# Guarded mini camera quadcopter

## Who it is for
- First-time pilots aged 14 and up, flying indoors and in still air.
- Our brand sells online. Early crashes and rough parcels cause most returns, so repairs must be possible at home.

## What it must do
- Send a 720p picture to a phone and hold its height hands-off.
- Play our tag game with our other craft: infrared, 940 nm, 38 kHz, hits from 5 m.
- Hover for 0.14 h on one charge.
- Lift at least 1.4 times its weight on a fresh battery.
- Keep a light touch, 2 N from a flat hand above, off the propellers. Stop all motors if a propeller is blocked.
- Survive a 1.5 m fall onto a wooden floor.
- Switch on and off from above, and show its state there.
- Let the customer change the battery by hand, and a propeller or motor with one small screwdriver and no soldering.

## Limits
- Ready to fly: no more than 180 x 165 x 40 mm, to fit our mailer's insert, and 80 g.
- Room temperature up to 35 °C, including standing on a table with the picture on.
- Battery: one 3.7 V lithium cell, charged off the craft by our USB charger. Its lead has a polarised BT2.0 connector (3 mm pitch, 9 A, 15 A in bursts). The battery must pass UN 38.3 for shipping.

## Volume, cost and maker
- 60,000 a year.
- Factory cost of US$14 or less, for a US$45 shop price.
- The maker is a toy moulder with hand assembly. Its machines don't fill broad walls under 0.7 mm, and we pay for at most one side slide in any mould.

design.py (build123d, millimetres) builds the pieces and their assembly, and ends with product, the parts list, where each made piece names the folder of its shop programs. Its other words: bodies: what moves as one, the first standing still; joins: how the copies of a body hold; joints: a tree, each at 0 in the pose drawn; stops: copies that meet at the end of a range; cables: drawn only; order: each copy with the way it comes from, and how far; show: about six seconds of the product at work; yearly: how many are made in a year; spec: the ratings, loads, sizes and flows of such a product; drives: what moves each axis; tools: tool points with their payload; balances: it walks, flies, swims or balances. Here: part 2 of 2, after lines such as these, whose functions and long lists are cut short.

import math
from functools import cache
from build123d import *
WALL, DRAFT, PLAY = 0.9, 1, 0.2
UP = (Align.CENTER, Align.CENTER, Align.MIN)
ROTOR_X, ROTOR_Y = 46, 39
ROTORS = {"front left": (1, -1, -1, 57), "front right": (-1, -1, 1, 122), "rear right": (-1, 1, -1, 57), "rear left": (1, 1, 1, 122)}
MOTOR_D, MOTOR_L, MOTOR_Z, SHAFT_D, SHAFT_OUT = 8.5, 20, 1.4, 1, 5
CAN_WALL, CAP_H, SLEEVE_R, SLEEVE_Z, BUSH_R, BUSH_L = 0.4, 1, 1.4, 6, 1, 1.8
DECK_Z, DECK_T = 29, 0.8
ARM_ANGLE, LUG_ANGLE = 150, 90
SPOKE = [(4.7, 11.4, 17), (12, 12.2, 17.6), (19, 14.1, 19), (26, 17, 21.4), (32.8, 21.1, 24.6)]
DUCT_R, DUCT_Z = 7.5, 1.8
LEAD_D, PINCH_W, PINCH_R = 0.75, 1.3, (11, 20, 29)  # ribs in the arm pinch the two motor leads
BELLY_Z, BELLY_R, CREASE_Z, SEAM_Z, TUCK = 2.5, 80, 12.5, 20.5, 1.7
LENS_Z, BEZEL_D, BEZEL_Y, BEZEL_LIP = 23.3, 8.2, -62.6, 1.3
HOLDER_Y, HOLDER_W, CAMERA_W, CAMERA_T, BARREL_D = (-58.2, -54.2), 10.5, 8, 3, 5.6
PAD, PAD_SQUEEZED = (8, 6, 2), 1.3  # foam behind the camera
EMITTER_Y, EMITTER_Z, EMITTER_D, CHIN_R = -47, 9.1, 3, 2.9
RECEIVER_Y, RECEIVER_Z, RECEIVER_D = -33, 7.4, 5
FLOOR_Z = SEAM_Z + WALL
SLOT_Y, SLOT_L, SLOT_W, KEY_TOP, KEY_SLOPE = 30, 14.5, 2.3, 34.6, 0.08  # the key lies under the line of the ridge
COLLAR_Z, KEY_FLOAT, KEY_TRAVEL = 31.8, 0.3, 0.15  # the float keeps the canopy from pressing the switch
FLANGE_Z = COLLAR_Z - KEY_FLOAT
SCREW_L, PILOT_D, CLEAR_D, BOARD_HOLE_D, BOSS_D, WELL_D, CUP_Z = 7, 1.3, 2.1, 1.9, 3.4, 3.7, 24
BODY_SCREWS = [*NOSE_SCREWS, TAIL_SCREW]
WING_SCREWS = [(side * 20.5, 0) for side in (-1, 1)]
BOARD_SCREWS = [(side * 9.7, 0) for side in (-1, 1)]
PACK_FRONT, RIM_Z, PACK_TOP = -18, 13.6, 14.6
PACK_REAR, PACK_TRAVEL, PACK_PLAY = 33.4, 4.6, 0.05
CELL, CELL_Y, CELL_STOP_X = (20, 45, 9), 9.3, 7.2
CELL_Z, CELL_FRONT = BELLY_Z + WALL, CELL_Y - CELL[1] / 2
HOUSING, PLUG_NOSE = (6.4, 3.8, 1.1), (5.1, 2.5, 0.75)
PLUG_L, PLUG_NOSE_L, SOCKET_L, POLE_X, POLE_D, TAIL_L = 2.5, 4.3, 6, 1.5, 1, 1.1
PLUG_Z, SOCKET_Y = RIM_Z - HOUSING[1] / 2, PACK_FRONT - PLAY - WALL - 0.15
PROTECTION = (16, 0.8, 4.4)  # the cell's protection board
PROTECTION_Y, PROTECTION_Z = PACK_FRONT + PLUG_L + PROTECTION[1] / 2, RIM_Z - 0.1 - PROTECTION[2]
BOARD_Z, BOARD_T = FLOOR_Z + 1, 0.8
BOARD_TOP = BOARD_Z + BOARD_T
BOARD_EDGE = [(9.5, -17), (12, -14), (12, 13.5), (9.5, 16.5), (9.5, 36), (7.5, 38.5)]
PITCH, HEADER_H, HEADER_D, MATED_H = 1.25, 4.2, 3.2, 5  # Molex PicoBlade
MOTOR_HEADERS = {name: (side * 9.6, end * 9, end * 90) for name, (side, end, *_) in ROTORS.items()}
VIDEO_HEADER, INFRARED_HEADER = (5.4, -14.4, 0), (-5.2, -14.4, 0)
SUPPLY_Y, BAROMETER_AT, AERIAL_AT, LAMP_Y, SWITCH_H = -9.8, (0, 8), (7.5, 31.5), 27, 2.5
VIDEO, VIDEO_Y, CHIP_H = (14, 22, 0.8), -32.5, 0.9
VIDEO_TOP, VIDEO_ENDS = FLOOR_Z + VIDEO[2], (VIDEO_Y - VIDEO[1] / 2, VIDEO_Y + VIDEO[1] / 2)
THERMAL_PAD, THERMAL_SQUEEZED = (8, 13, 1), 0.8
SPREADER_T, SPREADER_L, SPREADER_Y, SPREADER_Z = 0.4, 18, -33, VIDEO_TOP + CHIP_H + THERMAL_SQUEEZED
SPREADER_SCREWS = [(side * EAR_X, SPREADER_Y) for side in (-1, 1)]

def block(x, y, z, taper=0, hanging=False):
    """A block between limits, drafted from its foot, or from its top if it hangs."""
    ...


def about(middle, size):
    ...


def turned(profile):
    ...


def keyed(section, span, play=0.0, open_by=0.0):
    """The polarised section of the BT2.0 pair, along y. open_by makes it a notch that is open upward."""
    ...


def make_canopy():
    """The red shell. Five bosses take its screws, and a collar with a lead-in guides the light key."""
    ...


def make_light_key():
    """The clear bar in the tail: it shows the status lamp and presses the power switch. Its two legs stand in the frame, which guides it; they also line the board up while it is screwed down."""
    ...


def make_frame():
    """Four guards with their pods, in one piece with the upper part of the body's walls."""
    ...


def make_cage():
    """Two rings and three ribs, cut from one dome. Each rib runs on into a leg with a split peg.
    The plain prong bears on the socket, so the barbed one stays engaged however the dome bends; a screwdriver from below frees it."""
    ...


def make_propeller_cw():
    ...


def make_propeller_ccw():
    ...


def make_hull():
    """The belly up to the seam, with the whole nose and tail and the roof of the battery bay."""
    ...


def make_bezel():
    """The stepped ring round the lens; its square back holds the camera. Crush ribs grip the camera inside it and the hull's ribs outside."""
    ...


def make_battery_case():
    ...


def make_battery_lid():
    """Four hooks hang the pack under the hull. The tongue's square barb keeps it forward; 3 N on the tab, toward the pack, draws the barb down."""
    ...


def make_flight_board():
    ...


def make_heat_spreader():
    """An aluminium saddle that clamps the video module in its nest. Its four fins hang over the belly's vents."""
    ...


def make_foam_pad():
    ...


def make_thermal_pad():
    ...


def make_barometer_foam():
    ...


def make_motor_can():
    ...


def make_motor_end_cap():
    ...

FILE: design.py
def make_motor_magnet():
    return turned([(SLEEVE_R, SLEEVE_Z), (3.1, SLEEVE_Z), (3.1, MOTOR_L - 1.5), (SLEEVE_R, MOTOR_L - 1.5)])


def make_motor_bush():
    return turned([(SHAFT_D / 2 + 0.02, 0), (BUSH_R, 0), (BUSH_R, BUSH_L), (SHAFT_D / 2 + 0.02, BUSH_L)])


def make_motor_rotor():
    """Shaft, commutator and the hollow winding."""
    r, tip = SHAFT_D / 2, MOTOR_L + SHAFT_OUT
    return turned([(0, 1.25), (r, 1.25), (r, 2), (0.9, 2), (0.9, 4.4), (3.65, 4.4), (3.65, MOTOR_L - 2), (3.3, MOTOR_L - 2), (3.3, 5.2), (0.9, 5.2),
                   (0.9, SLEEVE_Z - 0.05), (r, SLEEVE_Z - 0.05), (r, tip - 0.1), (r - 0.1, tip), (0, tip)])


def make_camera():
    front = HOLDER_Y[1] - BEZEL_Y - BEZEL_LIP
    with BuildPart() as p:
        Box(CAMERA_W, CAMERA_W, CAMERA_T, align=UP)
        add(turned([(0, 1), (BARREL_D / 2, 1), (BARREL_D / 2, front), (2.2, front), (2.2, front - 0.6), (0, front - 0.6)]))
    return p.part


def make_lens():
    with BuildPart() as p:
        with BuildSketch(Plane.XZ):
            with BuildLine():
                Polyline((0, 1.5), (0, 0), (2.2, 0), (2.2, 0.7))
                TangentArc((0, 1.5), (2.2, 0.7), tangent=(1, 0))
            make_face()
        revolve()
    return p.part


def make_video_module():
    with BuildPart() as p:
        Box(*VIDEO, align=UP)
        with Locations((0, 0, VIDEO[2])):
            for x, y, size in ((0, -9, (9, 3, 1.2)), (0, -2.8, (7, 7, CHIP_H)), (0, 4, (5, 5, CHIP_H)), (5.4, -2.5, (2, 4, 0.8)), (-5.4, 4, (2, 2.5, 0.6))):
                with Locations((x, y)):
                    Box(*size, align=UP)
    return p.part


def make_infrared_emitter():
    with BuildPart() as p:
        Cylinder(EMITTER_D / 2 + 0.4, 1, align=UP)
        Cylinder(EMITTER_D / 2, 3.7, align=UP)
        with Locations((0, 0, 3.7)):
            Sphere(EMITTER_D / 2)
        with Locations((-PITCH, 0, -4), (PITCH, 0, -4)):
            Box(0.5, 0.5, 4, align=UP)
    return p.part


def make_infrared_receiver():
    with BuildPart() as p:
        add(turned([(0, 1), (0, -4.5), (RECEIVER_D / 2, -4.5), (RECEIVER_D / 2, 0), (2.9, 0), (2.9, 1)]))
        fillet(p.edges().filter_by(GeomType.CIRCLE).sort_by(Axis.Z)[0], 1.8)
        with GridLocations(PITCH, 0, 3, 1):
            Box(0.5, 0.5, 3, align=UP)
    return p.part


def header(poles):
    length = (poles - 1) * PITCH + 3
    with BuildPart() as p:
        Box(length, HEADER_D, HEADER_H, align=UP)
        with Locations((0, 0, 1)):
            Box(length - 1, HEADER_D - 0.9, HEADER_H, align=UP, mode=Mode.SUBTRACT)
            with Locations((0, HEADER_D / 2)):  # keyway
                Box(1.1, 1.2, HEADER_H, align=UP, mode=Mode.SUBTRACT)
    return p.part


def plug(poles):
    with BuildPart() as p:
        with Locations((0, 0, 1)):
            Box((poles - 1) * PITCH + 2.04, HEADER_D - 0.86, MATED_H - 1, align=UP)
            with Locations((0, HEADER_D / 2 - 0.4)):  # key
                Box(1, 0.6, MATED_H - 1, align=UP)
    return p.part


def make_motor_header():
    return header(2)


def make_motor_plug():
    return plug(2)


def make_video_header():
    return header(4)


def make_video_plug():
    return plug(4)


def make_infrared_header():
    return header(5)


def make_infrared_plug():
    return plug(5)


def make_power_switch():
    with BuildPart() as p:
        Box(4.2, 3.2, SWITCH_H - 0.7, align=UP)
        with Locations((0, 0, 1 - KEY_TRAVEL)):
            Cylinder(1.15, SWITCH_H, align=UP, mode=Mode.SUBTRACT)
    return p.part


def make_switch_plunger():
    with BuildPart() as p:
        with Locations((0, 0, 1)):
            Cylinder(1.1, SWITCH_H - 1, align=UP)
    return p.part


def make_cell():
    """The pouch, and its two tabs that fold up to the protection board."""
    front, board = -CELL[1] / 2, PROTECTION_Y + PROTECTION[1] / 2 - CELL_Y
    with BuildPart() as p:
        Box(*CELL, align=UP)
        fillet(p.edges().filter_by(Axis.Y), 1.2)
        for side in (-1, 1):
            add(block(about(side * 4.5, 3), (board, front), about(CELL[2] / 2, 0.15)))
            add(block(about(side * 4.5, 3), (board, board + 0.15), (CELL[2] / 2, CELL[2])))
    return p.part


def pins(span):
    """The two poles of the BT2.0 pair, along y."""
    with BuildPart() as p:
        with BuildSketch(Plane.XZ.offset(-span[1])):
            with GridLocations(2 * POLE_X, 0, 2, 1):
                Circle(POLE_D / 2)
        extrude(amount=span[1] - span[0])
    return p.part


def make_protection_board():
    with BuildPart() as p:
        Box(*PROTECTION, align=UP)
        for side in (-1, 1):
            add(block(about(side * 4.9, 2.8), (-PROTECTION[1] / 2 - 1, 0), about(PROTECTION[2] / 2, 3)))
        add(Pos(Z=PLUG_Z - PROTECTION_Z) * pins((-1, 1)), mode=Mode.SUBTRACT)
    return p.part


def make_battery_plug():
    """About the middle of its shoulder, with the nose toward -y and two solder tails behind."""
    with BuildPart() as p:
        add(keyed(PLUG_NOSE, (-PLUG_NOSE_L, 0)))
        chamfer(p.faces().sort_by(Axis.Y)[0].edges(), 0.3)
        add([keyed(HOUSING, (0, PLUG_L)), pins((PLUG_L, PLUG_L + TAIL_L))])
        add(pins((-PLUG_NOSE_L, 0)), mode=Mode.SUBTRACT)
    return p.part


def make_battery_socket():
    """About the middle of its mouth, which faces +y."""
    with BuildPart() as p:
        add(keyed(HOUSING, (-SOCKET_L, 0)))
        add(keyed(PLUG_NOSE, (-PLUG_NOSE_L - 0.1, 0), 0.05), mode=Mode.SUBTRACT)
        add(pins((-SOCKET_L - TAIL_L, -0.3)))
    return p.part


def make_screw():
    with BuildPart() as p:
        add(turned([(0, -SCREW_L), (0.15, -SCREW_L), (0.85, 1.4 - SCREW_L), (0.85, 0), (1.6, 0), (1.6, 0.8), (1.1, 1.4), (0, 1.4)]))
        with Locations((0, 0, 1.4)):
            Box(1.7, 0.4, 1.4, mode=Mode.SUBTRACT)
            Box(0.4, 1.7, 1.4, mode=Mode.SUBTRACT)
    return p.part


# ---------------------------------------------------------------- places
AT_ROTOR = {name: Pos(side * ROTOR_X, end * ROTOR_Y) for name, (side, end, *_) in ROTORS.items()}
AT_MOTOR = [place * Pos(Z=MOTOR_Z) for place in AT_ROTOR.values()]
AT_CAMERA = Pos(0, HOLDER_Y[1], LENS_Z) * Rot(X=90)
AT_SUPPLY = Pos(0, SUPPLY_Y, BOARD_TOP + SOCKET_L) * Rot(X=90)


def on_board(x, y, turn=0):
    return Pos(x, y, BOARD_TOP) * Rot(Z=turn)


def blades(hand):
    return [AT_ROTOR[name] * Rot(Z=row[3]) for name, row in ROTORS.items() if row[2] == hand]


if __name__ == "__main__":
    cage, clockwise, anticlockwise, screw = make_cage(), make_propeller_cw(), make_propeller_ccw(), make_screw()
    can, cap, magnet, bush, rotor = make_motor_can(), make_motor_end_cap(), make_motor_magnet(), make_motor_bush(), make_motor_rotor()
    motor_header, motor_plug, battery_plug, battery_socket = make_motor_header(), make_motor_plug(), make_battery_plug(), make_battery_socket()
    assembly = Compound(children=[
        Pos() * make_hull(),  # Hull-1
        Pos() * make_frame(),  # Frame-1
        Pos() * make_canopy(),  # Canopy-1
        Pos() * make_light_key(),  # Light key-1
        *[AT_ROTOR[name] * Rot(Z=180 * (row[1] > 0)) * cage for name, row in ROTORS.items()],  # Cage
        *[place * clockwise for place in blades(-1)],  # Propeller CW
        *[place * anticlockwise for place in blades(1)],  # Propeller CCW
        *[place * can for place in AT_MOTOR],  # Motor can
        *[place * cap for place in AT_MOTOR],  # Motor end cap
        *[place * magnet for place in AT_MOTOR],  # Motor magnet
        *[place * Pos(Z=z) * bush for z in (SLEEVE_Z, MOTOR_L - BUSH_L) for place in AT_MOTOR],  # Motor bush
        *[place * rotor for place in AT_MOTOR],  # Motor rotor
        AT_CAMERA * make_bezel(),  # Bezel-1
        AT_CAMERA * make_camera(),  # Camera-1
        AT_CAMERA * Pos(Z=HOLDER_Y[1] - BEZEL_Y - BEZEL_LIP - 0.6) * make_lens(),  # Lens-1
        Pos(0, EMITTER_Y + 1, EMITTER_Z) * Rot(X=90) * make_infrared_emitter(),  # Infrared emitter-1
        Pos(0, RECEIVER_Y, RECEIVER_Z) * make_infrared_receiver(),  # Infrared receiver-1
        AT_CAMERA * Pos(Z=-PAD[2]) * make_foam_pad(),  # Foam pad-1
        Pos(0, VIDEO_Y, FLOOR_Z) * make_video_module(),  # Video module-1
        Pos(0, VIDEO_Y, SPREADER_Z - THERMAL_PAD[2]) * make_thermal_pad(),  # Thermal pad-1
        Pos(0, SPREADER_Y, SPREADER_Z) * make_heat_spreader(),  # Heat spreader-1
        Pos(Z=BOARD_Z) * make_flight_board(),  # Flight board-1
        on_board(*BAROMETER_AT) * make_barometer_foam(),  # Barometer foam-1
        on_board(0, SLOT_Y) * make_power_switch(),  # Power switch-1
        on_board(0, SLOT_Y) * make_switch_plunger(),  # Switch plunger-1
        *[on_board(*place) * motor_header for place in MOTOR_HEADERS.values()],  # Motor header
        *[on_board(*place) * motor_plug for place in MOTOR_HEADERS.values()],  # Motor plug
        on_board(*VIDEO_HEADER) * make_video_header(),  # Video header-1
        on_board(*VIDEO_HEADER) * make_video_plug(),  # Video plug-1
        on_board(*INFRARED_HEADER) * make_infrared_header(),  # Infrared header-1
        on_board(*INFRARED_HEADER) * make_infrared_plug(),  # Infrared plug-1
        Pos() * make_battery_case(),  # Battery case-1
        Pos() * make_battery_lid(),  # Battery lid-1
        Pos(0, CELL_Y, CELL_Z) * make_cell(),  # Cell-1
        Pos(0, PROTECTION_Y, PROTECTION_Z) * make_protection_board(),  # Protection board-1
        Pos(0, PACK_FRONT, PLUG_Z) * battery_plug,  # Battery plug-1
        Pos(0, SOCKET_Y, PLUG_Z) * battery_socket,  # Battery socket-1
        AT_SUPPLY * battery_plug,  # Battery plug-2
        AT_SUPPLY * battery_socket,  # Battery socket-2
        *[Pos(x, y, BOARD_TOP) * screw for x, y in BOARD_SCREWS],  # Screw
        *[Pos(x, y, SEAM_Z - WALL) * Rot(X=180) * screw for x, y in BODY_SCREWS],  # Screw
        *[Pos(x, y, CUP_Z) * Rot(X=180) * screw for x, y in WING_SCREWS],  # Screw
        *[Pos(x, y, SPREADER_Z + SPREADER_T) * screw for x, y in SPREADER_SCREWS],  # Screw
    ])


# ---------------------------------------------------------------- cables
def cable(d, colour, corners):
    """A lead through these corners, each rounded to three diameters or more."""
    points, through = [Vector(c) for c in corners], []
    ways = [(b - a).normalized() for a, b in zip(points, points[1:])]
    stops = [(points[0], ways[0])]
    for corner, before, after in zip(points[1:], ways, ways[1:]):
        radius, turn = max(3.1 * d, 1), math.radians(before.get_angle(after))
        lead = radius * math.tan(turn / 2)
        stops += [(corner - before * lead, before), (corner + after * lead, after)]
    for point, way in [*stops, (points[-1], ways[-1])]:
        if not through or (point - Vector(through[-1][1])).length > 0.4:
            through.append(["frame", [round(v, 2) for v in point], [round(v, 3) for v in way]])
    return {"d": d, "finish": f"{colour} plastic", "through": through}


def poles(place, count):
    """Where the leads leave a plug."""
    return [(on_board(*place) * Pos((k - (count - 1) / 2) * PITCH, 0, MATED_H)).position for k in range(count)]


def motor_leads(name):
    side, end, hand, _ = ROTORS[name]
    way = [(MOTOR_D / 2, MOTOR_Z + 0.5), (DUCT_R - 0.45, MOTOR_Z + 0.5), (DUCT_R - 0.45, SPOKE[0][2] - 2.1), *[(r, high - 2.1) for r, _, high in SPOKE[1:]], (RISER_R, SPOKE[-1][2] - 2.1), (RISER_R, LOOP_Z)]
    leads = []
    for across, colour, pole in zip((LEAD_D / 2, -LEAD_D / 2), ("red", "blue") if hand < 0 else ("white", "black"), sorted(poles(MOTOR_HEADERS[name], 2), key=lambda v: abs(v.Y))):
        flat = [(Rot(Z=ARM_ANGLE) * Pos(r, -across, z)).position for r, z in way]
        corners = [(side * (ROTOR_X + v.X), end * (ROTOR_Y - v.Y), v.Z) for v in flat]
        leads.append(cable(LEAD_D, colour, [*corners, (pole.X, pole.Y, LOOP_Z), pole]))
    return leads


def infrared_leads():
    ends = [[(x, EMITTER_Y + 5, EMITTER_Z), (x, EMITTER_Y + 8, EMITTER_Z), (x, EMITTER_Y + 8, UNDER_Z)] for x in (-PITCH, PITCH)]
    ends += [[(x, RECEIVER_Y, RECEIVER_Z + 3), (x, RECEIVER_Y, UNDER_Z)] for x in (-PITCH, 0, PITCH)]
    colours = ("orange", "grey", "yellow", "black", "red")
    return [cable(0.5, colour, [*start, (0.8 * v.X - 0.6, -26.5, UNDER_Z), (v.X, -19, UNDER_Z), (v.X, -19, LOOP_Z), (v.X, v.Y, LOOP_Z), v]) for start, colour, v in zip(ends, colours, poles(INFRARED_HEADER, 5))]


def video_leads():
    pad_y = VIDEO_ENDS[1] - 1.2
    colours = ("red", "black", "yellow", "white")
    return [cable(0.6, colour, [(v.X - 1.2, pad_y, VIDEO_TOP), (v.X - 1.2, pad_y, LOOP_Z), (v.X, v.Y, LOOP_Z), v]) for colour, v in zip(colours, poles(VIDEO_HEADER, 4))]


def battery_leads():
    """From the socket in the hull to the plug on the board, soldered square to the tails of both."""
    start, gap, top = SOCKET_Y - SOCKET_L - TAIL_L, BOARD_EDGE[0][1] - 2, BOARD_TOP + SOCKET_L + PLUG_L + TAIL_L - 0.4
    way = [(start, PLUG_Z + POLE_D / 2), (start, PLUG_Z + 3.3), (gap, SEAM_Z - 1.2), (gap, top), (SUPPLY_Y - POLE_D / 2, top)]
    return [cable(1.2, colour, [(x, y, z) for y, z in way]) for x, colour in ((POLE_X, "red"), (-POLE_X, "black"))]


LOOP_Z, UNDER_Z, AERIAL_Z, RISER_R = BOARD_TOP + MATED_H + 2.35, SEAM_Z - 0.9, BOARD_TOP + 4, 40.3
FLEX_Y = HOLDER_Y[1] - 0.6
MOTOR = "coreless DC motor 8520, 3.7 V 6.7 W, 14000 rpm a volt, two of each hand"
SWITCH = "tactile switch PTS810 SJG, 4 N, with its own return spring"
BATTERY = "lithium polymer cell 902045, 3.7 V 700 mAh 25C, with protection board and thermistor"
CAMERA = "camera module 1280 x 720, 90 degree lens, with flat cable"
ABOVE, BELOW, BEHIND, AHEAD = [0, 0, 1], [0, 0, -1], [0, 1, 0], [0, -1, 0]
PROPELLERS = dict(zip(ROTORS, ("Propeller CW-1", "Propeller CCW-1", "Propeller CW-2", "Propeller CCW-2")))
FOUR = range(1, 5)
HEADERS = [*[f"Motor header-{k}" for k in FOUR], "Video header-1", "Infrared header-1"]


def put(copies, way=ABOVE, travel=30):
    return {"put": [copies] if isinstance(copies, str) else copies, "from": way, "travel": travel}


def moulded(folder, material, finish):
    return {"folder": folder, "material": material, "finish": finish}


def bought(name, material, finish, grams):
    return {"bought": name, "material": material, "finish": finish, "grams": grams}


product = {
    "name": "Caged mini camera quadcopter",
    "yearly": 60000,
    "pieces": {
        "Hull": moulded("hull", "PP", "black plastic"),
        "Frame": moulded("frame", "PP", "black plastic"),
        "Canopy": moulded("canopy", "ABS", "#f01c1c plastic"),
        "Light key": moulded("light_key", "PC", "#e8dede plastic"),  # clear, with a frosted top
        "Cage": moulded("cage", "PP", "black plastic"),
        "Propeller CW": moulded("propeller_cw", "PP", "black plastic"),
        "Propeller CCW": moulded("propeller_ccw", "PP", "black plastic"),
        "Bezel": moulded("bezel", "ABS", "black plastic"),
        "Battery case": moulded("battery_case", "ABS", "black plastic"),
        "Battery lid": moulded("battery_lid", "ABS", "black plastic"),
        "Flight board": {"folder": "flight_board", "material": "FR4", "finish": "green plastic"},
        "Foam pad": {"folder": "foam_pad", "material": "foam", "finish": "dark grey foam"},
        "Heat spreader": {"folder": "heat_spreader", "material": "aluminium 5052-H32", "finish": "aluminium"},
        "Thermal pad": {"folder": "thermal_pad", "material": "silicone", "finish": "light grey rubber"},  # a heat-conducting grade, 2 W/mK
        "Barometer foam": {"folder": "barometer_foam", "material": "foam", "finish": "dark grey foam"},
        "Motor can": bought(MOTOR, "steel", "nickel", 1.8),
        "Motor end cap": bought(MOTOR, "PA6", "black plastic", 0.15),
        "Motor magnet": bought(MOTOR, "steel", "nickel", 2),
        "Motor bush": bought(MOTOR, "sintered bronze", "bronze", 0.025),
        "Motor rotor": bought(MOTOR, "steel", "copper", 0.8),  # a steel shaft with a copper winding
        "Camera": bought(CAMERA, "PC", "black plastic", 0.45),
        "Lens": bought(CAMERA, "glass", "dark blue glass", 0.04),
        "Video module": bought("Wi-Fi video encoder circuit board, 720p, 3.7 V 1 W", "FR4", "#173f73 plastic", 1.2),
        "Infrared emitter": bought("infrared emitter 3 mm, 940 nm, 50 mA", "epoxy", "#30303a plastic", 0.1),
        "Infrared receiver": bought("infrared receiver 38 kHz, 5 mm round, 3 V", "epoxy", "black plastic", 0.2),
        "Power switch": bought(SWITCH, "PA6", "grey plastic", 0.04),
        "Switch plunger": bought(SWITCH, "PA6", "black plastic", 0.01),
        "Motor header": bought("PicoBlade header 53047, 2 poles, 2.5 A", "PA6", "white plastic", 0.05),
        "Motor plug": bought("PicoBlade plug 51021, 2 poles, 2.5 A", "PA6", "white plastic", 0.04),
        "Video header": bought("PicoBlade header 53047, 4 poles", "PA6", "white plastic", 0.08),
        "Video plug": bought("PicoBlade plug 51021, 4 poles", "PA6", "white plastic", 0.07),
        "Infrared header": bought("PicoBlade header 53047, 5 poles", "PA6", "white plastic", 0.1),
        "Infrared plug": bought("PicoBlade plug 51021, 5 poles", "PA6", "white plastic", 0.09),
        "Cell": bought(BATTERY, "aluminium", "aluminium", 12.9),  # a foil pouch
        "Protection board": bought(BATTERY, "FR4", "green plastic", 0.3),
        "Battery plug": bought("BT2.0 battery plug, 9 A, 15 A in bursts", "PA6", "white plastic", 0.25),
        "Battery socket": bought("BT2.0 battery socket, 9 A, 15 A in bursts", "PA6", "white plastic", 0.3),
        "Screw": {"bought": f"TAPPING 1.7x{SCREW_L}"},
    },
    "bodies": {
        "frame": ["Frame-1"],
        **{f"{name} rotor": [f"Motor rotor-{k}", PROPELLERS[name]] for k, name in enumerate(ROTORS, 1)},
        "key": ["Light key-1", "Switch plunger-1"],
    },
    "joins": [
        *[[f"Motor can-{k}", "Frame-1", "press"] for k in FOUR],
        *[[PROPELLERS[name], f"Motor rotor-{k}", "press"] for k, name in enumerate(ROTORS, 1)],
        *[[f"Cage-{k}", "Frame-1", "snap"] for k in FOUR],
        *[[part, "Flight board-1", "solder"] for part in (*HEADERS, "Battery socket-2", "Power switch-1")],
        *[[part.replace("header", "plug"), part, "press"] for part in HEADERS],  # the connectors' own friction lock
        ["Battery plug-2", "Battery socket-2", "press"],
        ["Battery plug-1", "Protection board-1", "solder"],
        ["Camera-1", "Bezel-1", "press"],
        ["Bezel-1", "Hull-1", "press"],
        ["Light key-1", "Switch plunger-1", "rests"],
        ["Barometer foam-1", "Flight board-1", "glue"],  # an adhesive rim, clear of the barometer's port
        ["Foam pad-1", "Camera-1", "glue"],
        ["Thermal pad-1", "Heat spreader-1", "glue"],  # its adhesive side
        ["Cell-1", "Battery case-1", "glue"],  # double-sided tape
        ["Battery lid-1", "Battery case-1", "weld"],  # ultrasonic
        ["Battery lid-1", "Hull-1", "snap"],
    ],
    "joints": [
        *[{"name": name, "type": "hinge", "on": "frame", "moves": f"{name} rotor", "at": [side * ROTOR_X, end * ROTOR_Y, MOTOR_Z + MOTOR_L], "axis": [0, 0, hand]}
          for name, (side, end, hand, _) in ROTORS.items()],
        {"name": "power key", "type": "slide", "on": "frame", "moves": "key", "at": [0, SLOT_Y, FLANGE_Z], "axis": BELOW, "range": [-KEY_FLOAT, KEY_TRAVEL]},
    ],
    "stops": [
        {"joint": "power key", "at": -KEY_FLOAT, "between": ["Light key-1", "Canopy-1"]},
        {"joint": "power key", "at": KEY_TRAVEL, "between": ["Switch plunger-1", "Power switch-1"]},
    ],
    # 0.68 mN m an ampere, 0.7 ohm. Hover, with a tenth of the thrust lost to cage and spokes: 21000 rpm, 1.0 mN m, 1.55 A. Rated 1.8 A.
    "drives": [{"joint": name, "by": [f"Motor can-{k}", f"Motor rotor-{k}"], "rated": 0.00115, "peak": 0.00165, "speed": 159000, "brake": False}
               for k, name in enumerate(ROTORS, 1)],
    "tools": [{"on": "Camera-1", "at": [0, BEZEL_Y, LENS_Z], "payload_kg": 0}],
    "balances": True,
    # VBAT: the cell through its protection board, the pack's BT2.0 pair, two AWG 22 leads and a second BT2.0 pair at J1; 3.7 V, 4.8 A in hover, 10.4 A in bursts.
    # VSW: VBAT through Q5, which the power switch turns on and the controller holds; 3.7 V, 0.4 A. +3V0: regulator U5 from VSW, 60 mA.
    # Motors: VBAT and the low-side switches Q1 to Q4 (5 A) to J2 to J5, two AWG 26 leads each. They have no brakes or encoders.
    # Their flyback diodes D1 to D4 are 3 A parts and lose 0.2 W each in hover.
    # The controller reads each motor's current at its shunt, R16 to R19, and holds it to 2.5 A by the pulse width.
    # If current and pulse width leave under 0.3 V of back voltage for 0.2 s, that rotor is blocked, and all four are switched off.
    # Video module: VSW and a serial line from J6, four leads; it feeds the camera by the flat cable.
    # Infrared: emitter from VSW through Q7, receiver on +3V0, five leads from J7. Motion sensor, barometer and radio sit on the board, on +3V0.
    # Stop: the radio's stop command takes the drive off the gates of Q1 to Q4. The power switch does so in hardware, by resetting the controller
    # through C18; the gates' resistors then hold them off, and the controller starts disarmed. It switches on and off only after a press of 2 s.
    "cables": [
        *[lead for name in ROTORS for lead in motor_leads(name)], *battery_leads(), *video_leads(), *infrared_leads(),
        cable(0.2, "orange", [(0, FLEX_Y, LENS_Z + CAMERA_W / 2), (0, FLEX_Y, DECK_Z), (0, -49, DECK_Z), (0, -46, VIDEO_TOP + 0.6), (0, VIDEO_ENDS[0] + 0.5, VIDEO_TOP + 0.6)]),
        cable(0.5, "black", [(*AERIAL_AT, BOARD_TOP), (*AERIAL_AT, AERIAL_Z), (4.5, 22, AERIAL_Z), (4.5, 6, AERIAL_Z)]),  # radio aerial
        cable(0.5, "grey", [(-4.2, VIDEO_ENDS[1] - 1.2, VIDEO_TOP), (-4.2, VIDEO_ENDS[1] - 1.2, LOOP_Z), (-4.2, -53, LOOP_Z - 0.8)]),  # Wi-Fi aerial
    ],
    "order": [
        put("Hull-1"),
        {"group": "camera", "steps": [put("Bezel-1"), put(["Camera-1", "Lens-1"], BEHIND, 12), put("Foam pad-1", BEHIND, 12)]},
        {"put": ["@camera"], "path": [[0, 4.6, 0], [0, 0, 25]]},
        {"put": ["Infrared emitter-1"], "path": [[0, 4.5, 0], [0, 0, 30]]},
        put(["Infrared receiver-1", "Battery socket-1"]),
        {"group": "frame", "steps": [
            put("Frame-1"),
            *[put([f"Motor {part}-{k}" for part in ("can", "end cap", "magnet", "rotor", "bush")] + [f"Motor bush-{k + 4}"], travel=35) for k in FOUR],
        ]},
        put(["@frame"], travel=40),
        put("Video module-1"),
        {"group": "spreader", "steps": [put("Heat spreader-1"), put("Thermal pad-1", BELOW)]},
        put(["@spreader"]),
        put(["Screw-8", "Screw-9"]),
        {"group": "board", "steps": [put("Flight board-1"), put(["Power switch-1", "Switch plunger-1"]), put([*HEADERS, "Battery socket-2"]), put("Barometer foam-1")]},
        put(["@board"]),
        put("Light key-1"),
        put(["Screw-1", "Screw-2"]),
        put([*[part.replace("header", "plug") for part in HEADERS], "Battery plug-2"]),
        put("Canopy-1"),
        put([f"Screw-{k}" for k in range(3, 8)], BELOW, 35),
        put(list(PROPELLERS.values())),
        put([f"Cage-{k}" for k in FOUR]),
        {"group": "cell", "steps": [put(["Cell-1", "Protection board-1"]), put("Battery plug-1", AHEAD, 10)]},
        {"group": "battery", "steps": [put("Battery case-1"), put(["@cell"]), put("Battery lid-1")]},
        {"put": ["@battery"], "path": [[0, PACK_TRAVEL, 0], [0, 0, -20]]},
    ],
    "show": [
        {"move": {"power key": KEY_TRAVEL}, "seconds": 0.3},
        {"light": True, "seconds": 0.2},
        {"move": {"power key": 0}, "seconds": 0.2},
        {"move": {name: 540 for name in ROTORS}, "seconds": 1.2},
        {"move": {name: 1980 for name in ROTORS}, "seconds": 1.5, "steady": True},
        {"move": {name: 3240 + 180 * row[1] for name, row in ROTORS.items()}, "seconds": 1.4, "steady": True},
        {"move": {name: 4680 + 360 * row[2] for name, row in ROTORS.items()}, "seconds": 1.4, "steady": True},
    ],
    "spec": {"grams": 68, "size": [163, 149, 36], "volts": 3.7, "watts": 17.8, "run_hours": 0.14},
}
